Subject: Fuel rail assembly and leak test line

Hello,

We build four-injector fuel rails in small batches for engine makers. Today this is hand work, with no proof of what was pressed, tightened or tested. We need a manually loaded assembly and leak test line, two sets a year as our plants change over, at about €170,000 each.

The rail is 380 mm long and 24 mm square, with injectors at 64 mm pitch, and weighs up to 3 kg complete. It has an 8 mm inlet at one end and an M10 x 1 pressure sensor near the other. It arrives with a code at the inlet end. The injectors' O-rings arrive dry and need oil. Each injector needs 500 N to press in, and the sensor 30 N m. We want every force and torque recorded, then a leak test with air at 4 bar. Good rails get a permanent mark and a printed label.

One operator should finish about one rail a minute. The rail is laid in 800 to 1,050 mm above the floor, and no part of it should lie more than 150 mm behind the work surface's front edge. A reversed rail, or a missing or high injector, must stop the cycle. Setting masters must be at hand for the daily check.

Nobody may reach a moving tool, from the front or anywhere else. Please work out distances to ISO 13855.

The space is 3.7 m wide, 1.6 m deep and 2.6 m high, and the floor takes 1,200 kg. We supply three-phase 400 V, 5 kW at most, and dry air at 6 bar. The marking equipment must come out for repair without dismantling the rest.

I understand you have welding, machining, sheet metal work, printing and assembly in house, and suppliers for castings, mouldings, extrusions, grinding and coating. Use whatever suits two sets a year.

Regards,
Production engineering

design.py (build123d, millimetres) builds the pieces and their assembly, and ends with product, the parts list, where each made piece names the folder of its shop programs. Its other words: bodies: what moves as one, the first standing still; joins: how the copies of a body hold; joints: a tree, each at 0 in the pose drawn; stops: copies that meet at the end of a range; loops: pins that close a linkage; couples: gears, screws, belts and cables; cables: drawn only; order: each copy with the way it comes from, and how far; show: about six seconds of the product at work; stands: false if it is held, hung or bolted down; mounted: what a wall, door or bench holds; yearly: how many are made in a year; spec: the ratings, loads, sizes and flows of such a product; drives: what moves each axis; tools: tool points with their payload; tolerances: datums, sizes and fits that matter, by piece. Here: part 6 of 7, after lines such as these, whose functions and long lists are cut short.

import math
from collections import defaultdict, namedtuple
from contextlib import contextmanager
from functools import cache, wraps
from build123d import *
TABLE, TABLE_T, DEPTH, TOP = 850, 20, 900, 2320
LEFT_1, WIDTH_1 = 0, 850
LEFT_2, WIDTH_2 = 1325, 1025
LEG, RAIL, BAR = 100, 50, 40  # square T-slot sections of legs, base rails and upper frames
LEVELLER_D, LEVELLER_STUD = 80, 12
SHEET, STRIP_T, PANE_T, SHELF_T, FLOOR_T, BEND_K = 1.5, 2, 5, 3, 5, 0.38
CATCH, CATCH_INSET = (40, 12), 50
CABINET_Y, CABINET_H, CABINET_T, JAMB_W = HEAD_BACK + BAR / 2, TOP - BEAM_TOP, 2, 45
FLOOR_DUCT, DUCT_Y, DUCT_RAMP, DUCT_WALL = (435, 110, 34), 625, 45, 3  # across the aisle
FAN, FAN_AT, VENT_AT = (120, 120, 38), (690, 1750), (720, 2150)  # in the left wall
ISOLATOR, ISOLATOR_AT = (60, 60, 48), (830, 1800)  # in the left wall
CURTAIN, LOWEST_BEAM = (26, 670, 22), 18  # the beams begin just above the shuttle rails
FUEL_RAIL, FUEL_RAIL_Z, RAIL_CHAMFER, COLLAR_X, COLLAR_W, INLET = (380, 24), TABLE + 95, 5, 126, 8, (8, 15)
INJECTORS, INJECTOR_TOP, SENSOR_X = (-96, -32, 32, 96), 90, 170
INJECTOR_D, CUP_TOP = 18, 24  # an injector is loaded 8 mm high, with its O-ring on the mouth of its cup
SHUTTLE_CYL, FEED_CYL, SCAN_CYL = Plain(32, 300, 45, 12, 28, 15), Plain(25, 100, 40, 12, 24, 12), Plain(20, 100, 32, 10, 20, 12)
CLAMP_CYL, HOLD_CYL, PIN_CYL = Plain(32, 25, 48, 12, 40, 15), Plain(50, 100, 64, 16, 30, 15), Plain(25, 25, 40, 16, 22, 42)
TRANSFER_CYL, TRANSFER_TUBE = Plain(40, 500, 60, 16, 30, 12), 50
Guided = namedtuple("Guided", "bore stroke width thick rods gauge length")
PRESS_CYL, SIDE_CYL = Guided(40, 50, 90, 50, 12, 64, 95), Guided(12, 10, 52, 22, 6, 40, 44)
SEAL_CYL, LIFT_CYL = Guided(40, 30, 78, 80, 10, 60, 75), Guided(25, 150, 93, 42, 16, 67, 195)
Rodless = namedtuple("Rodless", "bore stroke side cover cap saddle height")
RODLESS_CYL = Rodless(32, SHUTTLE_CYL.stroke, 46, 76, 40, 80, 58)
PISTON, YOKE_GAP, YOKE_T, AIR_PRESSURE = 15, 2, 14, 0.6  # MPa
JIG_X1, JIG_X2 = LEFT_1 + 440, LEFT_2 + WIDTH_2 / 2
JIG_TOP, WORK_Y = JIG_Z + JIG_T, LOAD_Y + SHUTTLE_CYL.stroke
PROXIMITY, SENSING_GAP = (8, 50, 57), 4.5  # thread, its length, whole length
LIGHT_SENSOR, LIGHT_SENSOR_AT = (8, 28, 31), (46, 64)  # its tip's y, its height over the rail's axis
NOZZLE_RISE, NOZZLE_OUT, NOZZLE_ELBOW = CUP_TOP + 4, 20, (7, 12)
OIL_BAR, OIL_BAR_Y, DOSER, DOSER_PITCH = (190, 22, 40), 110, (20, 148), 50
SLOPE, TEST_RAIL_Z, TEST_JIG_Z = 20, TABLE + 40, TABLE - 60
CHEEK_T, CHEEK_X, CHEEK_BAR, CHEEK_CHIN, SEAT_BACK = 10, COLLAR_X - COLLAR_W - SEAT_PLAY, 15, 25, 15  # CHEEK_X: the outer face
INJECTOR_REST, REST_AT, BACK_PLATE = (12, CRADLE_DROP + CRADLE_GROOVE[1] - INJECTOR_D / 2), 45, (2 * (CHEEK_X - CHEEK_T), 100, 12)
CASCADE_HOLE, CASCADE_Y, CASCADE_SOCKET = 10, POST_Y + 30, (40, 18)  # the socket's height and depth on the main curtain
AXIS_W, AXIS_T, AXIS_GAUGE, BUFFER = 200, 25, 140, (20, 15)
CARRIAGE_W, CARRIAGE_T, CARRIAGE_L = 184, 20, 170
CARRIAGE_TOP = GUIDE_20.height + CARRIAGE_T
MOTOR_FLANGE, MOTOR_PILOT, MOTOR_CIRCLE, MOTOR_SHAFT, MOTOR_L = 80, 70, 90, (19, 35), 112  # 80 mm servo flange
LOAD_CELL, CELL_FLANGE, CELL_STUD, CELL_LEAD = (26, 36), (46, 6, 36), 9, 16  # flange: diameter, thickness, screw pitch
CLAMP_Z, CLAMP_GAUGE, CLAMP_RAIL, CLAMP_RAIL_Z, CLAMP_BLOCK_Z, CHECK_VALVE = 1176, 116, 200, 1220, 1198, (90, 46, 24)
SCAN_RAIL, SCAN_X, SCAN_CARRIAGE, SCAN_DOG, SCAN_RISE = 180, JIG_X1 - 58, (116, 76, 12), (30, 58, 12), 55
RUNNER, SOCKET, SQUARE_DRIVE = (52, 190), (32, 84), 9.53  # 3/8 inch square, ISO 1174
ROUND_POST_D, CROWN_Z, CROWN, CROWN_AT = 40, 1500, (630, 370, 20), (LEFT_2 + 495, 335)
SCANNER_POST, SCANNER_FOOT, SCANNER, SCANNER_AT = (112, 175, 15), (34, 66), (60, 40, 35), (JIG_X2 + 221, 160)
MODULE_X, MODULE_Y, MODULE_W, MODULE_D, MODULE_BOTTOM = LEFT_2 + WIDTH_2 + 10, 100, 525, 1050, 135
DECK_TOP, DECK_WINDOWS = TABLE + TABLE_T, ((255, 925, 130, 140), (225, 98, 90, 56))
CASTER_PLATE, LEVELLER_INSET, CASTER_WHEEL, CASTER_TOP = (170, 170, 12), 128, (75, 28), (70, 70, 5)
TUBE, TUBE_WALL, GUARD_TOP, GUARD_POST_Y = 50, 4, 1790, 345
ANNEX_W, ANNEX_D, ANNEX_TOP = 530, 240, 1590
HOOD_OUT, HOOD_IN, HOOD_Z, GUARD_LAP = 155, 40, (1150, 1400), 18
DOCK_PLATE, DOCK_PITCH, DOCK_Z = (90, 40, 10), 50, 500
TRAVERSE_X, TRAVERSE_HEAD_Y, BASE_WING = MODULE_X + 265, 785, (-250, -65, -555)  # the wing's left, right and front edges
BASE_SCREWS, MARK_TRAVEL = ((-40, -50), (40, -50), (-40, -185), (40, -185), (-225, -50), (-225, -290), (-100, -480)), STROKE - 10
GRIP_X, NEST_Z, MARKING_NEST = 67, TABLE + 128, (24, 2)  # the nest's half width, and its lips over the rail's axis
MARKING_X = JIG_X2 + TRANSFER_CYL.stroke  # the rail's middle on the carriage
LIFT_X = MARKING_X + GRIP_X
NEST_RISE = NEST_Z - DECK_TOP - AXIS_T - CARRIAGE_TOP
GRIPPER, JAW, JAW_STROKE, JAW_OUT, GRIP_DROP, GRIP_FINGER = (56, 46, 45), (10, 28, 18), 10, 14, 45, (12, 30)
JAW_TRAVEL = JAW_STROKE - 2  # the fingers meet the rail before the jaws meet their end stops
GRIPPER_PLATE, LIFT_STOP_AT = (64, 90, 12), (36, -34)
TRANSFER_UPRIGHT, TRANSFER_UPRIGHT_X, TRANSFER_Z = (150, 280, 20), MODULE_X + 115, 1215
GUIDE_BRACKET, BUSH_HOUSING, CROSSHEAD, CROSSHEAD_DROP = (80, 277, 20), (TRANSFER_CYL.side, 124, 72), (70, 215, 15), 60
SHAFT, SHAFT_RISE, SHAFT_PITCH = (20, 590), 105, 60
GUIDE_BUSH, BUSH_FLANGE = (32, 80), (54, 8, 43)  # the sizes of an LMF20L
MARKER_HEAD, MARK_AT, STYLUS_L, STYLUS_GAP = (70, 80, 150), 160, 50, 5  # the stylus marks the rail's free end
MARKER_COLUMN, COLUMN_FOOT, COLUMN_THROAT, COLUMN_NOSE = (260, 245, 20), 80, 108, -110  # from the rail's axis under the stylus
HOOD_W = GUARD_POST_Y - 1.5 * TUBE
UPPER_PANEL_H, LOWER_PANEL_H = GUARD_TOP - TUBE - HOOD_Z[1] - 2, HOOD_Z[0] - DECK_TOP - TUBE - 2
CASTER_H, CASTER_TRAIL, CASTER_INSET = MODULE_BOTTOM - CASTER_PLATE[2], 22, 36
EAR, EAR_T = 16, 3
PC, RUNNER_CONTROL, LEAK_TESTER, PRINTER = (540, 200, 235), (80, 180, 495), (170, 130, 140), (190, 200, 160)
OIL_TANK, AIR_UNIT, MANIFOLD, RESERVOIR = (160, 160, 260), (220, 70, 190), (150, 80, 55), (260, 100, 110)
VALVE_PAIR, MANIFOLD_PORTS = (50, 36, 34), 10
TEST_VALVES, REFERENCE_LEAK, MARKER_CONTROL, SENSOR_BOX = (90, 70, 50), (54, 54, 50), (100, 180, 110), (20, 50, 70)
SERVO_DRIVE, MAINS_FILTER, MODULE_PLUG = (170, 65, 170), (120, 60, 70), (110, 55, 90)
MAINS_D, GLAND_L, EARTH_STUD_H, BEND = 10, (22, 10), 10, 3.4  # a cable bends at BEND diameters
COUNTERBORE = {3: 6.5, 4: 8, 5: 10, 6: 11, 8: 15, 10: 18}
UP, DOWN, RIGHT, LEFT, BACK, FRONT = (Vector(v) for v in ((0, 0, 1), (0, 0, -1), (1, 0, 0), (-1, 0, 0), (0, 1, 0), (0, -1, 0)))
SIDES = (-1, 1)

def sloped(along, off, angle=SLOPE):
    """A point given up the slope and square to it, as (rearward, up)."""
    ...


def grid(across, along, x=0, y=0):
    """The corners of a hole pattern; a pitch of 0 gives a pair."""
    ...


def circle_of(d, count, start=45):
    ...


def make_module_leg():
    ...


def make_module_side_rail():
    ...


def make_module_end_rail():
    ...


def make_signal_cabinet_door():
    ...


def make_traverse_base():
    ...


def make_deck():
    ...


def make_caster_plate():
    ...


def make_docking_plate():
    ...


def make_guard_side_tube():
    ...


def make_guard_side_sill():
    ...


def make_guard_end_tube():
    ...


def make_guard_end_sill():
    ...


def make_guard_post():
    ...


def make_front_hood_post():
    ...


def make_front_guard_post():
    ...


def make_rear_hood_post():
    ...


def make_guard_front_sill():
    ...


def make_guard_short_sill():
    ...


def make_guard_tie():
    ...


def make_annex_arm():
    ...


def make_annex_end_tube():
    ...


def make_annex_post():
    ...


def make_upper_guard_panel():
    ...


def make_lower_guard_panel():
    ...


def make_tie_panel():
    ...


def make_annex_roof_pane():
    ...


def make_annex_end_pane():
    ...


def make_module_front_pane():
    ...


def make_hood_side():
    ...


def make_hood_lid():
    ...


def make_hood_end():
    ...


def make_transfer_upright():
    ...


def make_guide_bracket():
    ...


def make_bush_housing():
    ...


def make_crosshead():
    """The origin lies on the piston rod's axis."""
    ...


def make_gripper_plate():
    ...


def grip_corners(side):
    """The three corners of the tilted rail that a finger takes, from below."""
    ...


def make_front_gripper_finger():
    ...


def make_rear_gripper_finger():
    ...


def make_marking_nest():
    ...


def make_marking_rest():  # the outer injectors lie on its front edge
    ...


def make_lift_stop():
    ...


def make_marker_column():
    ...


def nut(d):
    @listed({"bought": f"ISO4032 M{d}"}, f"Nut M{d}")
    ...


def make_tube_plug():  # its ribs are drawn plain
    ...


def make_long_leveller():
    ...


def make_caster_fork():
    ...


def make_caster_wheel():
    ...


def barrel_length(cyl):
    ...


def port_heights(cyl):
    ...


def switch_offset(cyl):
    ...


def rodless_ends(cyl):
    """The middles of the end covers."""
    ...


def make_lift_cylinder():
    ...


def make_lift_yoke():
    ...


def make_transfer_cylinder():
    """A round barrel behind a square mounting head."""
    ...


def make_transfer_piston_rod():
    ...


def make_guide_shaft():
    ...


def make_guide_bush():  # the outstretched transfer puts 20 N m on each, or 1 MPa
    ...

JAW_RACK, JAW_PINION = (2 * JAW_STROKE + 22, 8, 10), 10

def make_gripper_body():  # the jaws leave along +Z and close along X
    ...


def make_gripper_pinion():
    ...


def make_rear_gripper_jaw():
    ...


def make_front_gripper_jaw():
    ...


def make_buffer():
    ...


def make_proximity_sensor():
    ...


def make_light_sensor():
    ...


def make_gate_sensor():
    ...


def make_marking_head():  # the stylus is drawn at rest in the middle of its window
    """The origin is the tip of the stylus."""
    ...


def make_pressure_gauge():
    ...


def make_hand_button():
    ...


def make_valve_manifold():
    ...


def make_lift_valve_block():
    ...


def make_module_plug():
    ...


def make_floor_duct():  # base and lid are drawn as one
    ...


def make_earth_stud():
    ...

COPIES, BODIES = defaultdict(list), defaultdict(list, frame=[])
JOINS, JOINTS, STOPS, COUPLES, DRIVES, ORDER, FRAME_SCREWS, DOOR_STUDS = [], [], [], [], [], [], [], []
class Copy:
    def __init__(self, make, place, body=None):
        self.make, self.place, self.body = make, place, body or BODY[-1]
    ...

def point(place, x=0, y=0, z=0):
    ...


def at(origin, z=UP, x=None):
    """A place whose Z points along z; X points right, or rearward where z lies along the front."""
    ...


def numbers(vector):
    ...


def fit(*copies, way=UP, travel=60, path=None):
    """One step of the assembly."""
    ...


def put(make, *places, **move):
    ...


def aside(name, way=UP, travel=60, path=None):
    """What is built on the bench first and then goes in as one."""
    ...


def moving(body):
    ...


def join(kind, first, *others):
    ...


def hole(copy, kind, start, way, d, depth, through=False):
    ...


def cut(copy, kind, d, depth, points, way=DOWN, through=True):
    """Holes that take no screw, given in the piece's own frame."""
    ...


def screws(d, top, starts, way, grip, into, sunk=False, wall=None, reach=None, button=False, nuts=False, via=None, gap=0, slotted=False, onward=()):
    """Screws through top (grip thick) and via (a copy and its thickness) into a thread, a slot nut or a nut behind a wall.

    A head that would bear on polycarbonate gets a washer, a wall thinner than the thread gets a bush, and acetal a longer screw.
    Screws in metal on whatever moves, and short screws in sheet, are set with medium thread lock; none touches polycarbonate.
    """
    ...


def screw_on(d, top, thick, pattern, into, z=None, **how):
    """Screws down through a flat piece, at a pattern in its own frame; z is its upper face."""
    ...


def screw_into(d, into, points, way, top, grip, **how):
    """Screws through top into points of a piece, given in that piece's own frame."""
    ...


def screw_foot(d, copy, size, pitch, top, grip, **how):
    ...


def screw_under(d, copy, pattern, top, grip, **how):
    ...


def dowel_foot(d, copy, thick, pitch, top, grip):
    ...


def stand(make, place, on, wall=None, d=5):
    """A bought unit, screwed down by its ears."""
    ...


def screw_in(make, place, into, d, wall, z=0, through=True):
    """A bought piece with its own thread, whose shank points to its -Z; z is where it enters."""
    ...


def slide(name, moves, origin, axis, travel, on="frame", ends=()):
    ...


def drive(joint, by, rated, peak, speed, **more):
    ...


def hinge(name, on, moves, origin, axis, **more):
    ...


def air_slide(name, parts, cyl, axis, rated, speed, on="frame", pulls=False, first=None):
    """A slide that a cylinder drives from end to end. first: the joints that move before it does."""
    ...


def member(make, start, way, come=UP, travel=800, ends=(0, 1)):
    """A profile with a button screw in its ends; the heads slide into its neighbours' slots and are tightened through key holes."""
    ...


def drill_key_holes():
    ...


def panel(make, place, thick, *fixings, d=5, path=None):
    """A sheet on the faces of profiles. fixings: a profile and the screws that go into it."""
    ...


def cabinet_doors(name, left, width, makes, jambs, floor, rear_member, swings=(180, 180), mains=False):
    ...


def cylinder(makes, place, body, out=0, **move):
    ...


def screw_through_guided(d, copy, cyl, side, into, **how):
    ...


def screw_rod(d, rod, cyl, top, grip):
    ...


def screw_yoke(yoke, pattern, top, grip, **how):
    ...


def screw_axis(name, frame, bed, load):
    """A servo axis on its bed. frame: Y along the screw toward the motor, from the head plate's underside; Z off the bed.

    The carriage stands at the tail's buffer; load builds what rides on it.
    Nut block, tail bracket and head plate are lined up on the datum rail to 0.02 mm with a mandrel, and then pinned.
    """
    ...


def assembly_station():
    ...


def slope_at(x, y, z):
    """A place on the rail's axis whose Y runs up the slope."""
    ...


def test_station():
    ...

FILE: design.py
# ================================================================ side module: transfer, marking carriage and marker
def module_base(station_legs):
    xs, ys = (MODULE_X + RAIL / 2, MODULE_X + MODULE_W - RAIL / 2), (MODULE_Y + RAIL / 2, MODULE_Y + MODULE_D - RAIL / 2)
    corners, thick = [(xs[0], ys[0]), (xs[1], ys[0]), (xs[1], ys[1]), (xs[0], ys[1])], CASTER_PLATE[2]
    with aside("module base", RIGHT):
        legs, rails = put(make_module_leg, *(Pos(*corner, MODULE_BOTTOM) for corner in corners)), []
        for z in (MODULE_BOTTOM + RAIL / 2, TABLE - RAIL / 2):
            for corner, way, make in zip(corners, (RIGHT, BACK, LEFT, FRONT), (make_module_end_rail, make_module_side_rail) * 2):
                rails.append(member(make, Vector(*corner, z) + way * RAIL / 2, way))
        for k, corner in enumerate(corners):
            place = Pos(*corner, MODULE_BOTTOM - thick) * Rot(0, 0, 90 * k) * Pos(-RAIL / 2, -RAIL / 2)
            sole = put(make_caster_plate, place, way=DOWN)
            spots = (2 * RAIL, CASTER_PLATE[0] - 20)
            screws(6, sole, [sole.at(u, RAIL / 2) for u in spots], UP, thick, rails[k])
            screws(6, sole, [sole.at(RAIL / 2, u) for u in spots], UP, thick, rails[(k - 1) % 4])
            swivel = Pos(sole.at(CASTER_INSET, CASTER_INSET)) * Rot(0, 0, 0 if k else 180)
            fork, wheel = fit(Copy(make_caster_fork, swivel), Copy(make_caster_wheel, swivel * at((0, -CASTER_TRAIL, CASTER_WHEEL[0] / 2 - CASTER_H), RIGHT)), way=DOWN)
            screws(6, fork, [fork.at(x, y, -CASTER_TOP[2]) for x, y in grid(52, 52)], UP, CASTER_TOP[2], sole, wall=thick)
            cut(sole, "tap", LEVELLER_STUD, thick, [(LEVELLER_INSET, LEVELLER_INSET, thick)])
            put(make_long_leveller, place * Pos(LEVELLER_INSET, LEVELLER_INSET, thick - MODULE_BOTTOM), way=DOWN)
            put(nut(LEVELLER_STUD), place * Pos(LEVELLER_INSET, LEVELLER_INSET, thick))
        docks = []
        for origin, along, bar in (((MODULE_X, MODULE_Y, DOCK_Z), BACK, legs[0]), ((MODULE_X, DEPTH - RAIL / 2, TABLE - RAIL), UP, rails[7])):
            docks.append(put(make_docking_plate, at(origin, LEFT, along), way=LEFT))
            screw_on(6, docks[-1], DOCK_PLATE[2], [(DOCK_PITCH / 2, 0)], bar, sunk=True)
    for dock, bar in zip(docks, station_legs):
        screws(6, dock, [dock.at(-DOCK_PITCH / 2)], LEFT, DOCK_PLATE[2], bar)
    deck = put(make_deck, Pos(MODULE_X, MODULE_Y, TABLE))
    for bar in legs:
        screw_into(8, bar, [(0, 0, make_module_leg.length)], DOWN, deck, TABLE_T, sunk=True, reach=14)
    return deck


def marking_nests(carriage):
    """The rail lies as it does in the test jig. The gripper's plate lands on a buffer when the rail is in its nests."""
    level = NEST_Z - NEST_RISE
    for side in SIDES:
        nest = put(make_marking_nest, at((MARKING_X + side * CHEEK_X - CHEEK_T * (side > 0), WORK_Y, NEST_Z), RIGHT))
        screw_into(4, nest, [(y, -NEST_RISE, CHEEK_T / 2) for y, _ in grid(36, 0)], BACK, carriage, CARRIAGE_T, sunk=True)
        rest = put(make_marking_rest, Pos(MARKING_X + side * max(INJECTORS), WORK_Y + sloped(REST_AT, -INJECTOR_D / 2)[0] + INJECTOR_REST[0] / 2, level))
        screw_under(4, rest, [(0, 0)], carriage, CARRIAGE_T, sunk=True)
    stop = put(make_lift_stop, Pos(LIFT_X + LIFT_STOP_AT[0], WORK_Y + LIFT_STOP_AT[1], level))
    screw_under(6, stop, [(0, 0)], carriage, CARRIAGE_T, sunk=True)
    screw_in(make_buffer, Pos(stop.at().X, stop.at().Y, NEST_Z + GRIP_DROP + GRIPPER[2] - BUFFER[1]), stop, 6, 11, through=False)


def marker(bed):
    """The stylus stands square to the rail's upper face, at the far end of the traverse."""
    slope, (back, _, thick) = slope_at(MARKING_X + MARK_AT, WORK_Y + MARK_TRAVEL, NEST_Z), MARKER_COLUMN
    with aside("marker"):
        column = put(make_marker_column, at(point(slope, -MARKER_HEAD[0] / 2 - thick), RIGHT))
        head = put(make_marking_head, slope * Pos(0, 0, FUEL_RAIL[1] / 2 + STYLUS_GAP), way=RIGHT)
        screw_into(6, head, [(-MARKER_HEAD[0] / 2, y, z) for y, z in grid(36, 50, 10, STYLUS_L + MARKER_HEAD[2] - 42)], RIGHT, column, thick, sunk=True)
    screw_into(8, column, [(y, -NEST_RISE - CARRIAGE_TOP, thick / 2) for y, _ in grid(COLUMN_FOOT - 26, 0, back - COLUMN_FOOT / 2)], BACK, bed, AXIS_T, sunk=True)
    return head


def gripper(yoke):
    name, place = "gripper", at((LIFT_X, WORK_Y, TEST_RAIL_Z + LIFT_CYL.stroke + GRIP_DROP), DOWN, BACK)
    with aside(name, DOWN):
        jaws = Copy(make_rear_gripper_jaw, place, "rear jaw"), Copy(make_front_gripper_jaw, place * Rot(0, 0, 180), "front jaw")
        body, pinion, rear, front = fit(Copy(make_gripper_body, place), Copy(make_gripper_pinion, place, "gripper pinion"), *jaws)
        for make, jaw, side in zip((make_front_gripper_finger, make_rear_gripper_finger), (front, rear), SIDES):
            finger = fit(Copy(make, at(body.at(z=GRIP_DROP) + LEFT * GRIP_FINGER[1] / 2 + BACK * side * JAW_TRAVEL, RIGHT), jaw.body), way=BACK * side)
            cut(finger, "drill", 5, GRIP_FINGER[1], [(*grip_corners(side)[1], GRIP_FINGER[1])])  # clears the rail's corner
            screw_into(4, jaw, [(JAW_OUT + JAW_TRAVEL, y, JAW[2] / 2 + 1) for _, y in grid(0, 16)], LEFT, finger, GRIP_FINGER[0], sunk=True, wall=JAW[0])
        holder = put(make_gripper_plate, Pos(body.at(z=-GRIPPER[2])))
        screw_on(5, holder, GRIPPER_PLATE[2], grid(0, 36), body, sunk=True)
    screw_yoke(yoke, grid(76, 24), holder, GRIPPER_PLATE[2])
    slide(name, rear.body, body.at(), FRONT, (0, JAW_STROKE), body.body, [(rear, body)] * 2)
    slide("front jaw", front.body, body.at(), BACK, (0, JAW_STROKE), body.body, [(front, body)] * 2)
    hinge(pinion.body, body.body, pinion.body, body.at(), UP)
    turn = math.degrees(2 / JAW_PINION)  # for each mm
    COUPLES.append({"follows": pinion.body, "drive": name, "ratio": -turn, "between": [pinion.name, rear.name], "unit": True})
    COUPLES.append({"follows": "front jaw", "drive": pinion.body, "ratio": -1 / turn, "between": [front.name, pinion.name], "unit": True})
    drive(name, (body, rear), 280, 375, 50)
    return body


def transfer(post):
    """A long cylinder and two shafts carry the lift into station 2, where its gripper takes the tested rail."""
    name, cyl, (wide, high, thick) = "transfer", TRANSFER_CYL, GUIDE_BRACKET
    face = at((LIFT_X + LIFT_CYL.thick / 2, WORK_Y, TRANSFER_Z), RIGHT)
    nose, levels = face.position.X + CROSSHEAD[2] + cyl.nose, grid(0, SHAFT_PITCH)
    with aside("transfer unit", path=[BACK * 15, RIGHT * 700]):
        bracket = put(make_guide_bracket, at((nose + wide / 2, WORK_Y - cyl.side / 2, TRANSFER_Z + SHAFT_RISE + BUSH_HOUSING[1] / 2), FRONT))
        feed = cylinder((make_transfer_cylinder, make_transfer_piston_rod), at((nose, WORK_Y, TRANSFER_Z), LEFT), name, way=BACK)
        screw_into(6, feed[0], [(-cyl.side / 2, y, z) for y, z in grid(44, wide - 24, y=-wide / 2)], RIGHT, bracket, thick, sunk=True)
        block = put(make_bush_housing, at((nose + wide, WORK_Y, TRANSFER_Z + SHAFT_RISE), LEFT), way=BACK)
        cut(block, "bore", GUIDE_BUSH[0], BUSH_HOUSING[2], [(*p, BUSH_HOUSING[2]) for p in levels])
        screw_into(8, block, [(-cyl.side / 2, 0, z) for z in (12, BUSH_HOUSING[2] - 12)], RIGHT, bracket, thick, sunk=True)
        for bushing in put(make_guide_bush, *(block.place * Pos(*p, BUSH_HOUSING[2]) for p in levels), way=LEFT, travel=GUIDE_BUSH[1]):
            screw_on(4, bushing, BUSH_FLANGE[1], circle_of(BUSH_FLANGE[2], 4), block, sunk=True)
        with moving(name):
            shafts = put(make_guide_shaft, *(face * Pos(0, SHAFT_RISE + z, CROSSHEAD[2]) for _, z in levels), way=RIGHT, travel=120)
            head = put(make_crosshead, face, way=LEFT)
            screw_rod(8, feed[1], cyl, head, CROSSHEAD[2])
            for shaft in shafts:
                screw_under(8, shaft, [(0, 0)], head, CROSSHEAD[2], sunk=True)
            with aside("lift", LEFT):
                rise = LIFT_CYL.stroke + GRIP_DROP + GRIPPER[2] + GRIPPER_PLATE[2] + YOKE_T + YOKE_GAP
                lift = cylinder((make_lift_cylinder, make_lift_yoke), at((LIFT_X, WORK_Y, TEST_RAIL_Z + rise), DOWN, BACK), "lift")
                valves = stand(make_lift_valve_block, at(lift[0].at(0, -LIFT_CYL.thick / 2, 28 - LIFT_CYL.length), LEFT, FRONT), lift[0], d=4)
                air_slide(name, feed, cyl, LEFT, 500, 300)
                air_slide("lift", lift, LIFT_CYL, DOWN, 200, 150, on=name, first={name: cyl.stroke})
                with moving("lift"):
                    hand = gripper(lift[1])
            screw_through_guided(5, lift[0], LIFT_CYL, -1, head, wall=CROSSHEAD[2])
    screws(6, bracket, [bracket.at(*p) for p in grid(wide - 26, 40, y=35 - high)], FRONT, thick, post, sunk=True, wall=TRANSFER_UPRIGHT[2])
    return {"transfer": feed[0], "lift": lift[0], "lift valves": valves, "gripper": hand}


def guard(deck):
    """TIG-welded aluminium tube, with the annex that covers the rear of station 2."""
    half, low, high = TUBE / 2, DECK_TOP + TUBE / 2, GUARD_TOP - TUBE / 2
    x0, x1, y0, y1 = MODULE_X + half, MODULE_X + MODULE_W - half, MODULE_Y + half, MODULE_Y + MODULE_D - half
    corners, ways = [(x0, y0), (x1, y0), (x1, y1), (x0, y1)], (RIGHT, BACK, LEFT, FRONT)
    end_x, annex_y = MODULE_X - ANNEX_W + half, MODULE_Y + MODULE_D - ANNEX_D + half

    def ring(makes, z):
        tubes = [put(make, at((*corner, z), way, UP.cross(way))) for corner, way, make in zip(corners, ways, makes * 2)]
        for k in range(4):
            join("weld", tubes[k], tubes[k - 1])
        return tubes

    def annex_ring(z, holders):
        arms = put(make_annex_arm, at((MODULE_X, annex_y, z), LEFT, BACK), at((MODULE_X, y1, z), LEFT, FRONT), way=LEFT)
        end = put(make_annex_end_tube, at((end_x, annex_y, z), BACK, RIGHT))
        for arm, holder in zip(arms, holders):
            join("weld", arm, holder, end)
        return arms

    with aside("guard", path=[UP * 20 + RIGHT * 10, UP * (TOP - DECK_TOP)]):
        starts, makes = [(MODULE_X, y0), *corners[1:]], (make_guard_front_sill, make_guard_side_sill, make_guard_end_sill, make_guard_short_sill)
        sill = [put(make, at((*start, low), way, UP.cross(way))) for start, way, make in zip(starts, ways, makes)]  # open toward station 2
        for first, second in zip(sill, sill[1:]):
            join("weld", first, second)
        feet = [(make_front_guard_post, corners[0], 0), (make_front_hood_post, corners[1], 1), (make_guard_post, corners[2], 2), (make_guard_post, corners[3], 3), (make_rear_hood_post, (x1, MODULE_Y + GUARD_POST_Y), 1)]
        posts = fit(*(Copy(make, Pos(*spot, DECK_TOP + TUBE)) for make, spot, _ in feet))
        tie = put(make_guard_tie, at((x0, y0 + half, ANNEX_TOP - half), BACK))
        join("weld", tie, posts[0], posts[3])
        top = ring((make_guard_end_tube, make_guard_side_tube), high)
        for post, (_, _, k) in zip(posts, feet):
            join("weld", post, sill[k], top[k])
        lower = annex_ring(low, (sill[3], sill[3]))
        props = put(make_annex_post, *(Pos(end_x, y, DECK_TOP + TUBE) for y in (annex_y, y1)))
        upper = annex_ring(ANNEX_TOP - half, (tie, posts[3]))
        for prop, *arms in zip(props, lower, upper):
            join("weld", prop, *arms)
        join("press", sill[3], put(make_tube_plug, sill[3].place * Pos(0, 0, make_guard_short_sill.length), path=[FRONT * 20, DOWN * 100]))
    for tube, spots in ((sill[0], (85, MODULE_W - 85)), (sill[2], (60, MODULE_W - 110)), (sill[1], (MODULE_D - 250,)), (sill[3], (110,))):
        for z in spots:
            hole(tube, "drill", tube.at(z=z) + UP * half, DOWN, COUNTERBORE[8], TUBE_WALL, True)  # lets the head through to the lower wall
        starts = [tube.at(z=z) + DOWN * (half - TUBE_WALL) for z in spots]
        screws(8, tube, starts, DOWN, TUBE_WALL, deck, wall=TABLE_T, onward=[UP * TUBE, tube.way(RIGHT) * 70, UP * GUARD_TOP])
    lap, rise = GUARD_LAP / 2, (GUARD_TOP - ANNEX_TOP - TUBE) / 2
    place = at((x0 + half, y1 - half - ANNEX_D / 2 - 2, ANNEX_TOP + rise), RIGHT)
    panel(make_tie_panel, place, SHEET, *((bar, grid(ANNEX_D - 80, 0, y=side * (rise + lap))) for bar, side in zip((tie, top[3]), SIDES)), d=4)
    middle, inner = (annex_y + y1) / 2, ANNEX_D / 2 - TUBE + lap
    panel(make_annex_roof_pane, Pos(MODULE_X - ANNEX_W / 2, middle, ANNEX_TOP), SHELF_T, *((arm, grid(ANNEX_W - 160, 0, y=side * inner)) for arm, side in zip(upper, SIDES)), d=4)
    panel(make_annex_end_pane, at((end_x - half, middle, (DECK_TOP + ANNEX_TOP) / 2), LEFT), SHELF_T, *((prop, grid(0, 500, side * inner)) for prop, side in zip(props, SIDES)), d=4)
    place = at((MODULE_X + MODULE_W / 2, MODULE_Y, (DECK_TOP + GUARD_TOP) / 2), FRONT)
    panel(make_module_front_pane, place, PANE_T, *((post, grid(0, 700, side * (MODULE_W - TUBE) / 2)) for post, side in zip(posts, SIDES)), d=4)
    return posts[1], posts[4]


def hood(posts):
    x, y, z, t = MODULE_X + MODULE_W, MODULE_Y + TUBE, sum(HOOD_Z) / 2, PANE_T
    for make, high, level in ((make_upper_guard_panel, UPPER_PANEL_H, GUARD_TOP - TUBE - UPPER_PANEL_H / 2), (make_lower_guard_panel, LOWER_PANEL_H, DECK_TOP + TUBE + LOWER_PANEL_H / 2)):
        panel(make, at((x, y + HOOD_W / 2, level), RIGHT), SHEET, *((post, grid(0, high - 60, side * (HOOD_W + GUARD_LAP) / 2)) for post, side in zip(posts, SIDES)), d=4)
    with aside("hood", RIGHT, HOOD_OUT):  # solvent-bonded
        end = put(make_hood_end, at((x + HOOD_OUT - t, y + HOOD_W / 2, z), RIGHT))
        lids = [put(make_hood_lid, Pos(x + HOOD_OUT / 2, y + HOOD_W / 2, level), way=way) for level, way in ((HOOD_Z[0], DOWN), (HOOD_Z[1] - t, UP))]
        sides = [put(make_hood_side, at((x + (HOOD_OUT - HOOD_IN) / 2, face, z), way), way=-way) for face, way in ((y, BACK), (y + HOOD_W, FRONT))]
        join("glue", end, *lids, *sides)
        for lid in lids:
            join("glue", lid, *sides)
    for side, post in zip(sides, posts):
        screw_on(4, side, t, grid(0, 200, (HOOD_IN - HOOD_OUT - TUBE) / 2), post, wall=TUBE_WALL, button=True, onward=[LEFT * 100, UP * CABINET_H])


def side_module(station_legs):
    deck, parts = module_base(station_legs), {}
    frame = Pos(TRAVERSE_X, TRAVERSE_HEAD_Y, DECK_TOP + AXIS_T)
    with aside("traverse"):
        bed = put(make_traverse_base, frame * Pos(0, 0, -AXIS_T))
        parts["carriage"], parts["motor"], parts["home"] = screw_axis("marker traverse", frame, bed, marking_nests)
        parts["marker"] = marker(bed)
        post = put(make_transfer_upright, at((TRANSFER_UPRIGHT_X, WORK_Y - TRANSFER_CYL.side / 2 - GUIDE_BRACKET[2], DECK_TOP + AXIS_T), FRONT))
        screw_foot(8, post, TRANSFER_UPRIGHT, 120, bed, AXIS_T, sunk=True)
        dowel_foot(6, post, TRANSFER_UPRIGHT[2], 70, bed, AXIS_T)
    screw_on(8, bed, AXIS_T, BASE_SCREWS, deck, sunk=True, wall=TABLE_T)
    parts["manifold"] = stand(make_valve_manifold, at((MODULE_X + 420, 330, DECK_TOP), UP, BACK), deck, TABLE_T)
    parts["plug"] = stand(make_module_plug, Pos(MODULE_X + 145, 925, DECK_TOP), deck, TABLE_T)
    parts["stud"] = screw_in(make_earth_stud, Pos(MODULE_X + 90, 820, DECK_TOP), deck, 6, TABLE_T)
    posts = guard(deck)
    parts |= transfer(post)
    hood(posts)
    return parts


ONE = assembly_station()
TWO = test_station()
SIDE = side_module(TWO["legs"][1::2])
cabinet_doors("signal cabinet", LEFT_2, WIDTH_2, [make_signal_cabinet_door] * 2, *TWO["cabinet"], swings=(180, 95))  # the right door meets the guard
DUCT_ON_FLOOR = put(make_floor_duct, Pos((LEFT_1 + WIDTH_1 + LEFT_2) / 2, DUCT_Y, 0), travel=2 * FLOOR_DUCT[2])
drill_key_holes()


# ================================================================ cables and tubes
CABLES = []
POWER, MOTOR, SIGNAL, EARTH = "black rubber", "#b86018 rubber", "#303034 rubber", "#78b038 rubber"
AIR, OIL = "#28386c plastic", "#a89868 plastic"
End = namedtuple("End", "body at")


def plug(copy, x, y, z):
    return End(copy.body, copy.at(x, y, z))


def tie(x, y, z, body="frame"):
    """A cable tie, or the place where a supply comes out of the floor."""
    return End(body, Vector(x, y, z))


def terminal(unit, side, x=0):
    """The upper (1) or lower (-1) terminals of a unit on a DIN rail."""
    return plug(unit, x, side * unit.make.size[1] / 2, 0.4 * unit.make.size[2])


def socket(unit, x=0, z=25, side=1):
    return plug(unit, x, side * (unit.make.size[1] / 2 - 0.2), z)


def fitting(unit, k, count):
    long, _, high = unit.make.size
    return plug(unit, (k - (count - 1) / 2) * long / (count + 1), 0, high + 12)


def air_port(copy, cyl, k):
    """k: 0 at the rod's end, 1 at the other."""
    if isinstance(cyl, Guided):
        return plug(copy, cyl.width / 2 + 11, 0, port_heights(cyl)[k])
    if isinstance(cyl, Rodless):
        return plug(copy, cyl.cover / 2 + 11, rodless_ends(cyl)[k], cyl.side / 2)
    out, across = (7, -6) if cyl == CLAMP_CYL else (11, 0)  # the clamps have elbow fittings
    return plug(copy, cyl.side / 2 + out, across, (-cyl.cap / 2, cyl.cap / 2 - barrel_length(cyl))[k])


def valve_port(unit, k):
    return fitting(unit, k, MANIFOLD_PORTS)


def end_port(unit, side, y=0, z=20):
    return plug(unit, side * unit.make.size[0] / 2, y, z)


def switches(copy, cyl):
    """The two reed switches of a cylinder share one lead."""
    if isinstance(cyl, Guided):
        return plug(copy, cyl.width / 2 + 4, switch_offset(cyl), -31 - cyl.stroke)
    if isinstance(cyl, Rodless):
        return plug(copy, cyl.side / 2 + 4, cyl.cap + cyl.saddle / 2 + cyl.stroke, cyl.side / 2)
    out, across = (3, 7) if cyl == CLAMP_CYL else (4, 10)
    return plug(copy, cyl.side / 2 + out, across, cyl.cap + 15 - barrel_length(cyl))


def elbow(nozzle):
    return plug(nozzle, 0, NOZZLE_ELBOW[1], NOZZLE_ELBOW[0])


def motor_plug(motor, encoder=False):
    return plug(motor, 44, 0, MOTOR_L - 12) if encoder else plug(motor, 50, 0, MOTOR_L - 50)


def tail(copy, x=0):
    """The rear end of a sensor, button or gauge."""
    return plug(copy, x, 0, {make_proximity_sensor: -PROXIMITY[2], make_light_sensor: -LIGHT_SENSOR[2], make_gate_sensor: -LIGHT_SENSOR[2], make_pressure_gauge: -35, make_hand_button: 0}.get(copy.make, -45))


def stud(copy):
    return plug(copy, 0, 0, EARTH_STUD_H)


def monitor_socket(copy, side):
    return plug(copy, 15 * side, -162, 0)


def curtain_socket(copy):
    return plug(copy, 0, CURTAIN[1] - EAR, 15)


def cascade_socket(copy, side):
    return plug(copy, side * CURTAIN[0] / 2, *CASCADE_SOCKET)


def well_curtain_socket(copy):
    return plug(copy, 0, 10, -EAR_T)


def door_switch(k, side):
    return plug(COPIES["Door catch"][k], side * CATCH[0] / 2, 17, CATCH[1] / 2)


def check_port(valve, end, side):
    return plug(valve, end * CHECK_VALVE[0] / 2, 12 * side, CHECK_VALVE[2] / 2)


def cell_loop(cell):
    """A slack loop behind a press slide, and the last stretch to its load cell."""
    end = plug(cell, -LOAD_CELL[0] / 2, 0, CELL_LEAD)
    x, y, z = end.at
    return tie(x, y + 55, z + 90), tie(x, y + 10, z, cell.body), "y", end


def seal_loop():
    end = plug(TWO["seal port"], 0, 0, 16)
    x, y, z = end.at
    return tie(x - 15, y + 80, z), tie(x, y + 5, z, end.body), "y", end


def transfer_loop(k):
    """A spiral lead from under the crown, over the middle of the transfer's stroke, to the valves on the lift."""
    end = socket(SIDE["lift valves"], 24 * k - 12, 20)
    x, y, z = end.at
    return tie(x - TRANSFER_CYL.stroke / 2, y, CROWN_Z - 35), tie(x, y, z + 20, end.body), "z", end


def run(start, route, end, radius):
    """Straight stretches with round corners. "z900 x y": along Z to 900, then along X and along Y to the end.

    A stretch marked ~ is swept: its two bends widen until they meet.
    """
    moves, corners = route.replace("~", "").split(), [start.at]
    for move in moves:
        spot, axis = list(corners[-1]), "xyz".index(move[0])
        spot[axis] = float(move[1:]) if move[1:] else list(end.at)[axis]
        corners.append(Vector(spot))
    swept = [k for k, move in enumerate(route.split()) if "~" in move]
    radii, points = {0: 0, len(moves): 0}, []
    for long, k in sorted((round((corners[k + 1] - corners[k]).length, 6), k) for k in swept):
        free = {k, k + 1} - radii.keys()
        radii |= dict.fromkeys(free, (long - radii.get(k, 0) - radii.get(k + 1, 0)) / len(free))
    for k, (a, b) in enumerate(zip(corners, corners[1:])):
        way = (b - a).normalized()
        points += [(a + way * radii.get(k, radius), way)] + [(b - way * radii.get(k + 1, radius), way)] * (k not in swept)
    return [[start.body, numbers(spot), numbers(way)] for spot, way in points]


def lead(d, finish, *runs):
    """runs: start, route and end of each stretch that is tied down. Between two of them the cable hangs in a slack loop."""
    CABLES.append({"d": d, "finish": finish, "through": [p for k in range(0, len(runs), 3) for p in run(*runs[k : k + 3], BEND * d)]})


(drive_breaker, control_breaker, supply, contactor_a, contactor_b), (plc, safety_1, io_1), (earth, rail_24, signals) = ONE["gear"]
traverse_drive, (io_2, rail_2, safety_2) = ONE["drive"], TWO["gear"]
(oil_tank, air_1), (computer, air_2, marker_control) = ONE["units"], TWO["units"]
(valves_1, press_valves), valves_2, valves_3, dock = ONE["manifolds"], TWO["manifold"], SIDE["manifold"], SIDE["plug"]
(left_check, right_check), (left_clamp, right_clamp), side_clamps, jig_valves = ONE["checks"], ONE["clamps"], ONE["side clamps"], ONE["jig valves"]
presses, regulators, cells, displays = ONE["presses"], ONE["regulators"], ONE["load cells"], ONE["force monitors"]
hold_check, hold_box, lock_pins, lift_valves, hand = TWO["check"], TWO["hold box"], TWO["pins"], SIDE["lift valves"], SIDE["gripper"]
(gauge_1, *buttons, stop_1), (gauge_2, stop_2, button_2) = ONE["controls"], TWO["controls"]
isolator, (plate_stud, floor_stud) = ONE["isolator"], ONE["cabinet studs"]
jig_box, oil_bar, runner_control = ONE["jig box"], ONE["oil bar"], ONE["runner controller"]

# ---------------------------------------------------------------- mains, drives and earth
lead(MAINS_D, POWER, tie(170, 790, 0), "z240 y720~ x240~ y810~ x~ z1540 y~ z~", plug(ONE["gland"], 0, 0, -GLAND_L[0]), plug(ONE["gland"], 0, 0, GLAND_L[1]), "z1660 x y~ z", plug(isolator, 0, ISOLATOR[1] / 2, -30))
lead(8, POWER, plug(isolator, 10, -ISOLATOR[1] / 2, -30), "z1875~ x z~ y", fitting(ONE["filter"], 0, 2))
lead(8, POWER, fitting(ONE["filter"], 1, 2), "y650~ z2310 y~ x z~", terminal(drive_breaker, 1, -18))
lead(6, POWER, terminal(drive_breaker, 1, 18), "z2270~ x z~", terminal(control_breaker, 1, 18))
lead(6, POWER, terminal(drive_breaker, -1), "z2130~ y630~ x y~ z~", terminal(contactor_a, -1, -12))

lead(6, POWER, terminal(contactor_a, 1, -12), "z2270 x~ z", terminal(contactor_b, 1, -16))
lead(6, POWER, terminal(contactor_b, -1), "z2110~ y745 z~ x y~", fitting(traverse_drive, 2, 3))
lead(6, POWER, terminal(contactor_b, -1, -16), "z2110 y630~ z2040~ x380~ z1670 y810~ x200 z1580 x600 y z x~", plug(runner_control, -RUNNER_CONTROL[0] / 2, 50, 110))
lead(6, POWER, terminal(control_breaker, -1, 18), "z2110~ y640~ x670 y~ x z~", terminal(supply, -1, -25))
lead(6, POWER, terminal(control_breaker, -1, -18), "z2120 y620~ x360 z1710 y810~ x130 z240 y590 x770 z20~ x1380 z x~ y", socket(computer, -220, 40))
lead(8, MOTOR, fitting(traverse_drive, 0, 3), "y770~ z870 x50~ y710~ x120 y770~ z290 x760 y650~ z20 x1480 y820 z x2360 y x", end_port(dock, -1, 14, 70))
lead(6, SIGNAL, fitting(traverse_drive, 1, 3), "y800~ z260 x180~ z10 y650~ x1470 y800~ z y850~ x2420 y~ x~", end_port(dock, -1, -14, 50))
lead(8, MOTOR, socket(dock, 33, 40, -1), "y820~ x2705 z~ y x~", motor_plug(SIDE["motor"]))
lead(6, SIGNAL, socket(dock, 11, 20, -1), "y875~ x2695 y~ z~ x~", motor_plug(SIDE["motor"], encoder=True))
lead(8, MOTOR, plug(runner_control, -RUNNER_CONTROL[0] / 2, 20, 60), "x~ z1590 y z", tie(560, 600, 1280), tie(610, 715, 1020, "runner feed"), "z", plug(ONE["runner"], 0, RUNNER[0] / 2 + 18, 20 - RUNNER[1]))
lead(4, EARTH, plug(isolator, -20, -ISOLATOR[1] / 2, -30), "z1870~ x260 y x650 z1810 x~ z~", terminal(earth, 1, -10))
lead(4, EARTH, terminal(earth, -1, -15), "z1680~ y600~ z x~ y", stud(plate_stud))
lead(4, EARTH, terminal(earth, -1), "z1630 y530~ x y~ z~", stud(floor_stud))
lead(4, EARTH, plug(floor_stud, 0, 5, 7), "y870 x120~ z x~ y", tie(90, 850, 1700), tie(105, 875, 1960, DOOR_STUDS[0].body), "y", stud(DOOR_STUDS[0]))
lead(4, EARTH, plug(plate_stud, 0, -5, 7), "z x840~ y870 x~ y~", tie(760, 850, 1700), tie(745, 875, 1960, DOOR_STUDS[1].body), "y", stud(DOOR_STUDS[1]))
lead(4, EARTH, terminal(earth, -1, 15), "z1690~ y790 x z930 y~ z", stud(ONE["stud"]))
lead(4, EARTH, terminal(earth, 1, 10), "z1780~ y800 z1690~ x140 z270 x690 y640 x760 z20 x1510 y z880 x~ z~", stud(TWO["stud"]))
lead(4, EARTH, plug(TWO["stud"], 0, -5, 7), "y790~ x1460~ z1630 y x~ z~", stud(TWO["cabinet stud"]))
lead(4, EARTH, plug(TWO["stud"], 5, 0, 7), "x2280 z900~ x2370 z~ y~ x", end_port(dock, -1, -14, 70))
lead(4, EARTH, socket(dock, -45, 20, -1), "y x2490~ z920~ x~ z", stud(SIDE["stud"]))

# ---------------------------------------------------------------- 24 V, network and safety circuit
lead(10, POWER, terminal(supply, -1, 25), "z2100~ x y660~ z1800 y~ z~", terminal(rail_24, 1, -70))
lead(10, POWER, terminal(rail_24, -1, 70), "z1610~ y790 z1680~ x130 z250 y600 x790 z20 x1390 z290 x1470~ y780 z1700 x1540~ z~ x~ y", terminal(rail_2, 1, -70))
lead(4, POWER, terminal(rail_24, 1, -30), "z1810 y610~ x~ z1890 y~ z~", terminal(plc, -1, -60))
lead(4, POWER, terminal(rail_24, 1, 30), "z1800~ y630~ x y~ z", terminal(safety_1, -1, -15))
lead(4, POWER, terminal(rail_24, 1, 70), "z1810 y610 x~ z1890~ y~ z~", terminal(io_1, -1, -45))
lead(4, POWER, terminal(rail_24, -1, 30), "z1620~ y~ x z~", plug(ONE["fan"], 0, -FAN[1] / 2, FAN[2] / 2))
lead(4, POWER, terminal(rail_24, -1, -10), "z1690~ y780 x100 z1585 x45 y340 z~ x y~", monitor_socket(ONE["monitor"], -1))
lead(4, SIGNAL, terminal(plc, 1, 90), "z2030~ y620~ x y~ z~", terminal(io_1, 1, -45))
lead(4, SIGNAL, terminal(plc, 1, 60), "z2040~ y~ z2310 x z~", plug(traverse_drive, SERVO_DRIVE[0] / 2, 0, 130))
lead(4, SIGNAL, terminal(plc, -1, 30), "z1890~ y610~ z1690 y770~ x190 z1590 x590 y z x~", plug(runner_control, -RUNNER_CONTROL[0] / 2, 50, 160))
lead(4, SIGNAL, terminal(plc, -1, 60), "z1880~ x330 z1670 x160~ y780 z310 y580~ x760 z10 x1480 z40~ y800 z y730 x~ y", terminal(io_2, 1, -30))
lead(3, SIGNAL, terminal(safety_1, 1, -15), "z2100 x460~ y555 x~ y~ z", terminal(contactor_a, -1, 12))
lead(3, SIGNAL, terminal(safety_1, 1, 0), "z2040~ y640~ z2260 x~ y z~", terminal(contactor_b, 1, 16))
lead(3, SIGNAL, terminal(signals, 1, -70), "z1850 x250 z2010 x~ y~ z~", plug(traverse_drive, -SERVO_DRIVE[0] / 2, 0, 60))
lead(3, SIGNAL, terminal(safety_1, -1, -8), "z1870 x330 z1660 x170~ y770 z1580 y510 z1720 x610 y~ z x~", plug(runner_control, -RUNNER_CONTROL[0] / 2, -10, 130))
lead(3, SIGNAL, terminal(safety_1, -1, 8), "z1890~ y630~ z1700 y810~ x160 z285 x z~ y", socket(air_1, 30, 60))
lead(3, SIGNAL, terminal(signals, 1, 20), "z1790~ y760 x130~ z910 x~ z820 y80 z~ y", tail(ONE["hand buttons"][0]))
lead(3, SIGNAL, terminal(signals, 1, 50), "z1780~ y820 x200~ z820 x y80 z~ y", tail(ONE["hand buttons"][1]))
lead(4, POWER, terminal(rail_2, -1, 68), "y565~ z1680 x~ z y~", terminal(safety_2, -1, -12))
lead(4, SIGNAL, terminal(rail_2, 1, 68), "y695~ z1680 x~ z y~", terminal(safety_2, 1, -12))
lead(4, POWER, terminal(safety_2, -1), "y530 z1680~ x z~ y", terminal(io_2, -1, 25))
lead(3, SIGNAL, terminal(safety_2, -1, 15), "y540 z1620~ x1480 y780 z x~ y~", socket(marker_control, 10, 80))
lead(3, SIGNAL, terminal(safety_2, 1, 7), "y730 z1720~ x1490 y810 z275 x z~ y", socket(air_2, 30, 60))
lead(3, SIGNAL, terminal(safety_2, 1), "y700 z1670~ x1450 y770~ z y130 x~ y", tail(TWO["hand buttons"][0]))
lead(3, SIGNAL, terminal(safety_2, 1, 15), "y790~ x1450 z y840~ x y", tail(TWO["hand buttons"][1]))
lead(4, POWER, terminal(safety_1, -1), "z1880~ x y615~ z2025 y~ z~", terminal(io_1, 1, -22))
lead(4, SIGNAL, terminal(safety_1, -1, 15), "z1895~ y615~ x430~ z1810 y x~ z", terminal(signals, 1, -40))
lead(4, SIGNAL, terminal(signals, -1, 75), "z1680~ x140 z1630~ y790 z240 y670~ x740 z20~ x1450 y780~ z1710 x z~ y", terminal(rail_2, 1, -40))
lead(4, SIGNAL, terminal(signals, -1, 50), "z1650~ x180~ y770 z1580 y515 z x y", tail(stop_1))
lead(4, SIGNAL, terminal(signals, -1, 25), "z1640~ y750~ x120 y780~ z1590 y750 x y z", curtain_socket(ONE["curtain"][0]))
lead(4, SIGNAL, terminal(signals, -1), "z1660~ y800 x190 z1590 x y z", curtain_socket(ONE["curtain"][1]))
lead(4, SIGNAL, terminal(rail_2, 1, -10), "y790 x1520 z1530 y170 x z~ y~", tail(stop_2))
lead(4, SIGNAL, terminal(rail_2, 1, 15), "y800 x1510 z1590 y760 x z1545 y z~", curtain_socket(TWO["curtain"][0]))
lead(4, SIGNAL, terminal(rail_2, 1, 40), "y810 x1550 z1580 x z1545 y z~", curtain_socket(TWO["curtain"][1]))
lead(3, SIGNAL, well_curtain_socket(TWO["well curtain"][0]), "x1435 y165 z x y", cascade_socket(TWO["curtain"][0], 1))
lead(3, SIGNAL, well_curtain_socket(TWO["well curtain"][1]), f"x2100 y{CASCADE_Y} x z y", cascade_socket(TWO["curtain"][1], -1))
lead(3, SIGNAL, terminal(signals, -1, -25), "z x510~ y x~", door_switch(1, -1))
lead(3, SIGNAL, door_switch(1, 1), "x", door_switch(0, -1))
lead(3, SIGNAL, door_switch(0, 1), "x170 z1650~ y780 z820 y60 z~ y~ x", door_switch(2, 1))
lead(3, SIGNAL, door_switch(2, -1), "x", door_switch(3, 1))
lead(3, SIGNAL, door_switch(3, -1), "x740 y190~ z~ x y~", door_switch(4, -1))
lead(3, SIGNAL, terminal(rail_2, 1, 53), "y z1650~ x1920 z~ x~", door_switch(9, -1))
lead(3, SIGNAL, door_switch(9, 1), "x", door_switch(8, -1))
lead(3, SIGNAL, door_switch(8, 1), "x1440 z1640~ y800 z y x~", door_switch(5, 1))
lead(3, SIGNAL, door_switch(5, -1), "x1610~ z710 x2060 z x~", door_switch(6, 1))
lead(3, SIGNAL, door_switch(6, -1), "x2245~ y240 x~ y~", door_switch(7, -1))

# ---------------------------------------------------------------- station 1: sensors, valves, air and oil
lead(4, SIGNAL, terminal(io_1, -1, -20), "z1890 y600~ z1920~ x100 y770~ z880 y x180~ z~ x~", socket(valves_1, -60))
lead(4, SIGNAL, terminal(io_1, -1), "z1890~ y760 x110~ z y720~ x380 y~ x~", socket(press_valves, -60))
lead(3, SIGNAL, socket(press_valves, -45), "x380~ z1010 x330~ y450 z x~ y~", socket(displays[0], 0, 12))
lead(3, SIGNAL, socket(press_valves, -30), "x420~ y460~ z x~ y~", socket(displays[1], 0, 12))
lead(4, SIGNAL, terminal(io_1, -1, 20), "z1880~ x270~ y820 x195~ z1580 y505 z~ x y", tail(buttons[0], -5))
lead(4, SIGNAL, tail(buttons[0], 5), "y350~ x y~", tail(buttons[1], -5))
lead(4, SIGNAL, tail(buttons[1], 5), "y350~ x y~", tail(buttons[2]))
lead(3, SIGNAL, terminal(io_1, -1, 40), "z1890~ y620~ z1700 y810~ x190 z1320 y x~ z", tie(216, 195, 1270), tie(SCAN_X - 45, 157, 1171, "scanner slide"), "x", end_port(ONE["scanner"], 1, 0, 22))
lead(3, SIGNAL, terminal(io_1, 1), "z2040~ x240~ z1670 x90~ y790 z990 y z~ x~", socket(ONE["oiler"], 25))
lead(3, SIGNAL, terminal(io_1, 1, 20), "z2030~ y630~ z1680 y780~ x130 z290 x z~ y", socket(air_1, 60, 60))
lead(3, SIGNAL, terminal(io_1, 1, 40), "z2030 y820 x190 z x y", plug(oil_tank, 0, OIL_TANK[1] / 2 - 1, 200))
lead(3, SIGNAL, socket(displays[0], -10, 12), "y445~ x330~ z1235 x365~ y x~ z", *cell_loop(cells[0]))
lead(3, SIGNAL, socket(press_valves, 0), "x395~ y435 x300 z y260 x~ y~", switches(presses[0], PRESS_CYL))
lead(4, AIR, valve_port(press_valves, 0), "z1020 y430 x295~ z1240 y400~ z~ y240 x~ y~", air_port(presses[0], PRESS_CYL, 0))
lead(4, AIR, valve_port(press_valves, 1), "z1010 y430 x210~ z1040~ y160 z1170 y200~ z1220 x240~ y230~ z1170~ x z~ y", plug(regulators[0], -4, 0, 0))
lead(4, AIR, plug(regulators[0], 4, 0, 0), "y220 z1170 x315~ z x~ y", air_port(presses[0], PRESS_CYL, 1))
lead(3, SIGNAL, socket(displays[0], 10, 12), "y445~ x~ z1285 y~ z", *cell_loop(cells[1]))
lead(3, SIGNAL, socket(press_valves, 15), "x375~ z960 x350~ y430~ z1265 y260 z~ x y~", switches(presses[1], PRESS_CYL))
lead(4, AIR, valve_port(press_valves, 2), "z985 x355~ y430 z1265 x495 y270 z y240~ x y~", air_port(presses[1], PRESS_CYL, 0))
lead(4, AIR, valve_port(press_valves, 3), "z980 x290~ y430 x210 y150 z1220 x y230 z y", plug(regulators[1], -4, 0, 0))
lead(4, AIR, plug(regulators[1], 4, 0, 0), "y220 z1170 x380~ z x~ y", air_port(presses[1], PRESS_CYL, 1))
lead(3, SIGNAL, socket(displays[1], -10, 12), "y445~ x430~ z1250 x~ y z~", *cell_loop(cells[2]))
lead(3, SIGNAL, socket(press_valves, 30), "x390~ y455 z1235 x~ y400~ z1265~ y260 z~ y~", switches(presses[2], PRESS_CYL))
lead(4, AIR, valve_port(press_valves, 4), "z1005 y445 x485 z1260 y245 x440~ z x~ y", air_port(presses[2], PRESS_CYL, 0))
lead(4, AIR, valve_port(press_valves, 5), "z990~ x210 z1065~ y175 z1150 x324 y145~ x z1195~ y215~ z y", plug(regulators[2], -4, 0, 0))
lead(4, AIR, plug(regulators[2], 4, 0, 0), "y215 z1170 x505~ z x~ y", air_port(presses[2], PRESS_CYL, 1))
lead(3, SIGNAL, socket(displays[1], 10, 12), "y445~ z1285 y~ x~ z", *cell_loop(cells[3]))
lead(3, SIGNAL, socket(press_valves, 45), "x375~ z960~ y435 z1270 x~ y260 z~ y~", switches(presses[3], PRESS_CYL))
lead(4, AIR, valve_port(press_valves, 6), "z975 x355~ y480~ x505~ z1265 y245 z x~ y", air_port(presses[3], PRESS_CYL, 0))
lead(4, AIR, valve_port(press_valves, 7), "z995~ y450~ x590 z1095 y215 z1170~ y~ x y215~ z y", plug(regulators[3], -4, 0, 0))
lead(4, AIR, plug(regulators[3], 4, 0, 0), "y225 z1215 x505~ z~ x~ y", air_port(presses[3], PRESS_CYL, 1))
lead(4, AIR, valve_port(valves_1, 8), "z1010 y440 z1080~ x500 z1260 y z1190~ x~ z~", air_port(ONE["scan"], SCAN_CYL, 0))
lead(4, AIR, valve_port(valves_1, 9), "z1020 y470 z1100~ x y210 z1190~ y~ z~", air_port(ONE["scan"], SCAN_CYL, 1))
lead(3, SIGNAL, socket(valves_1, 45), "x150 y470 z1120~ x550 y430~ z1260 y x~ z", switches(ONE["scan"], SCAN_CYL))
lead(3, SIGNAL, socket(valves_1, 15), "x170~ y z~ x~", tail(ONE["gate"][0]))
lead(3, SIGNAL, socket(press_valves, 60), "x385~ y440~ z~ x710 y x~", tail(ONE["gate"][1]))
lead(8, AIR, end_port(valves_1, 1, -20, 30), "y695~ x y~", end_port(press_valves, -1, 20, 30))
lead(4, AIR, end_port(jig_valves, 1, 8), "x645~ y95 z970~ x500 y125~ z x~ y", tie(470, 150, 903, "assembly shuttle"), tie(470, 560, 903), "y575~ z870~ y500 z~ x y~", end_port(press_valves, 1, 20, 30))
lead(3, SIGNAL, socket(jig_box, 0, 12, -1), "y50~ z960~ x548 z y-15 x y~", socket(jig_valves, 15, 10))
lead(3, AIR, end_port(jig_valves, -1, 10, 14), "x560~ y45~ x320 y~ z~ x~", air_port(side_clamps[0], SIDE_CYL, 0))
lead(3, AIR, end_port(jig_valves, -1, -10, 14), "x550 y-25~ x340 y x315~ z x~", air_port(side_clamps[0], SIDE_CYL, 1))
lead(3, AIR, end_port(jig_valves, -1, 10, 26), "x555 y-15 x450 z~ y x", air_port(side_clamps[1], SIDE_CYL, 0))
lead(3, AIR, end_port(jig_valves, -1, -10, 26), "x545 y-25~ x440 z~ y x", air_port(side_clamps[1], SIDE_CYL, 1))
lead(3, SIGNAL, socket(jig_valves, -15, 22), "y-20~ x320 z~ y x", switches(side_clamps[0], SIDE_CYL))
lead(3, SIGNAL, socket(jig_valves, 0, 22), "y-14 x430 z~ y x", switches(side_clamps[1], SIDE_CYL))
lead(3, SIGNAL, tail(ONE["jig sensors"][0]), "y~ x310~ z~ x", plug(jig_box, SENSOR_BOX[0] / 2, -9, 60))
lead(3, SIGNAL, tail(ONE["jig sensors"][1]), "y~ z x355~ y110~ x310 y~ x", plug(jig_box, SENSOR_BOX[0] / 2, -9, 47))
lead(3, SIGNAL, tail(ONE["jig sensors"][2]), "y~ z~ x340 y110~ x310 y~ x", plug(jig_box, SENSOR_BOX[0] / 2, -9, 34))
lead(3, SIGNAL, tail(ONE["jig sensors"][3]), "y120~ z940 x310 z~ y~ x", plug(jig_box, SENSOR_BOX[0] / 2, -9, 21))
lead(4, SIGNAL, socket(jig_box, 0, 60), "y140 x295~ y95~ x y", tie(400, 150, 954, "assembly shuttle"), tie(400, 560, 954), "y515 x185 y~ z x~", socket(valves_1, -45))
lead(3, SIGNAL, socket(valves_1, -30), "x185 z890~ y780 z765~ x y z~", switches(ONE["shuttle"], SHUTTLE_CYL))
lead(3, SIGNAL, socket(valves_1, 60), "x185~ z980 y~ x z~", switches(ONE["feed"], FEED_CYL))
lead(3, SIGNAL, socket(valves_1), "x175~ y430 z1050~ x~ z y", switches(left_clamp, CLAMP_CYL))
lead(3, SIGNAL, socket(valves_1, 30), "x160~ y440~ z1150~ x470 z~ y410~ x y", switches(right_clamp, CLAMP_CYL))
lead(10, AIR, tie(150, 790, 0), "z x y~", socket(air_1, -60, 60))
lead(8, AIR, fitting(air_1, 0, 3), "z500~ y770~ x130 z860 y710~ z~ x y~", end_port(valves_1, 1, 20, 30))
lead(4, AIR, fitting(air_1, 1, 3), "z510~ y760~ x160 z1590 x~ y340 z~ y~", tail(gauge_1))
lead(4, AIR, fitting(air_1, 2, 3), "z560~ x y z~", fitting(oil_tank, 1, 2))
lead(6, AIR, valve_port(valves_1, 0), "z980~ x195~ z935~ y760 z750 x~ y z~", air_port(ONE["shuttle"], SHUTTLE_CYL, 0))
lead(6, AIR, valve_port(valves_1, 1), "z980~ x150 z930~ y z750 x z~", air_port(ONE["shuttle"], SHUTTLE_CYL, 1))
lead(4, AIR, valve_port(valves_1, 2), "z990~ x170~ y410~ z x y", check_port(left_check, 1, 1))
lead(4, AIR, valve_port(valves_1, 3), "z1000 x200~ y435~ z x~ y", check_port(left_check, 1, -1))
lead(4, AIR, valve_port(valves_1, 4), "z980~ x145~ y465~ z1110~ x515 z y410~ x y", check_port(right_check, 1, 1))
lead(4, AIR, valve_port(valves_1, 5), "z1000~ x315~ y455~ z1240 x530 z~ x y", check_port(right_check, 1, -1))
lead(4, AIR, valve_port(valves_1, 6), "z995~ x y~ z~", air_port(ONE["feed"], FEED_CYL, 0))
lead(4, AIR, valve_port(valves_1, 7), "z995~ x y z~", air_port(ONE["feed"], FEED_CYL, 1))
lead(4, AIR, plug(left_check, 36, 2, CHECK_VALVE[2]), "z1335~ y385~ z1290 y350~ z x~ y", air_port(left_clamp, CLAMP_CYL, 0))
lead(4, AIR, plug(left_check, 36, -12, CHECK_VALVE[2]), "z1335~ x325~ z x~ y", air_port(left_clamp, CLAMP_CYL, 1))
lead(4, AIR, plug(right_check, 36, -12, CHECK_VALVE[2]), "z1335~ x680~ z x~ y", air_port(right_clamp, CLAMP_CYL, 0))
lead(4, AIR, plug(right_check, 36, 2, CHECK_VALVE[2]), "z1335~ y385~ x~ z~ y", air_port(right_clamp, CLAMP_CYL, 1))
lead(4, OIL, fitting(oil_tank, 0, 2), "z820 x180~ y820 z860~ x90 y z x~", socket(ONE["oiler"], -25))
lead(3, OIL, socket(oil_bar, 0, 20), "y", tie(JIG_X1, 150, JIG_TOP + 20, "assembly shuttle"), tie(JIG_X1, 560, JIG_TOP + 20), "y575~ z990~ x y320 z1140~ y~ z~", fitting(ONE["oiler"], 0, 1))
lead(3, OIL, socket(oil_bar, -1.5 * DOSER_PITCH, 12, -1), "y x~ z", elbow(ONE["nozzles"][0]))
lead(3, OIL, socket(oil_bar, -0.5 * DOSER_PITCH, 12, -1), "y x385~ z930~ x~ z", elbow(ONE["nozzles"][1]))
lead(3, OIL, socket(oil_bar, 0.5 * DOSER_PITCH, 12, -1), "y x495~ z930~ x~ z", elbow(ONE["nozzles"][2]))
lead(3, OIL, socket(oil_bar, 1.5 * DOSER_PITCH, 12, -1), "y x~ z", elbow(ONE["nozzles"][3]))

# ---------------------------------------------------------------- station 2: instruments, valves and test air
lead(4, POWER, terminal(rail_2, -1, -70), "y560 z1670~ x~ z y~", terminal(io_2, -1, 40))
lead(4, POWER, terminal(rail_2, -1, -40), "y580~ z1690~ x1530~ y770 z1540 y160 x1740~ z x y~", monitor_socket(TWO["monitor"], -1))
lead(4, POWER, terminal(rail_2, -1, -10), "y555~ x1495 y775 z1565 y460 x1745~ z x1715~ y505~ x y~", socket(TWO["printer"], -30))
lead(4, POWER, terminal(rail_2, -1, 20), "y580~ z1660~ y770 x1550 z y730~ x y~", socket(TWO["tester"], -40, 40))
lead(8, POWER, terminal(rail_2, -1, 50), "y540 z1680~ x1500 y810 z370 y680~ x~ z~ y~", socket(marker_control, -30, 40))
lead(4, SIGNAL, terminal(io_2, 1, 0), "y740 x1490 y800 z270 x~ y350 z~ y~", socket(computer, -180, 40))
lead(4, SIGNAL, socket(computer, -140, 40), "y610 x1400 z20 x790 z270 x120 y810~ z1560 y840~ x370 y360 z x~ y", monitor_socket(ONE["monitor"], 1))
lead(4, SIGNAL, socket(computer, -100, 40), "y370~ x1710~ y770 x1480 z1550 y190 x1730 z~ x y~", monitor_socket(TWO["monitor"], 1))
lead(3, SIGNAL, socket(computer, -60, 40), "y360 z280~ x1510~ y810 z1560 y450 x1730~ z x1680~ y490~ x y~", socket(TWO["printer"], 30))
lead(3, SIGNAL, socket(computer, -20, 40), "y800 x1530 z1190 y730~ x z~ y~", socket(TWO["tester"], 0, 40))
lead(3, SIGNAL, socket(computer, 20, 40), "y450 z330~ x z~ y~", socket(marker_control, 0, 20, -1))
lead(4, SIGNAL, terminal(io_2, 1, 20), "y760 x1530 z1580 y x~ z", socket(valves_2, -60))
lead(4, SIGNAL, terminal(io_2, 1, 40), "y720 z1680~ y820 x1520~ z950 x2430 y970~ z~ y~ x", end_port(dock, -1, 14, 30))
lead(3, SIGNAL, terminal(io_2, 1, -15), "y700 z1660~ y730~ z1620 y760 z x y~", socket(TWO["tester"], 70, 70))
lead(3, SIGNAL, terminal(io_2, -1, -28), "y550~ x1470~ y770 z y670~ x y~", socket(marker_control, -10, 80))
lead(4, SIGNAL, terminal(io_2, -1, -40), "y560~ z1680~ y770 z1550 y210 x z~ y", tail(button_2))
lead(3, SIGNAL, terminal(io_2, -1, -15), "y560~ z1680~ y800 z1630~ x1500 z1490 y230 x2070 z y~ x~", plug(TWO["scanner"], SCANNER[0] / 2, 0, 22))
lead(3, SIGNAL, terminal(io_2, -1, 10), "y550 z1660~ x1480 y810 z270 x z~ y", socket(air_2, 60, 60))
lead(3, SIGNAL, socket(TWO["tester"], 40, 40), "y740 z~ x1590 y x~", socket(TWO["test valves"], 20, 40))
lead(3, SIGNAL, socket(valves_2, -30), "z1050~ x1570 y440~ z880 x1630~ y510~ x1970 z~ x1930~ y x~", switches(TWO["shuttle"], RODLESS_CYL))
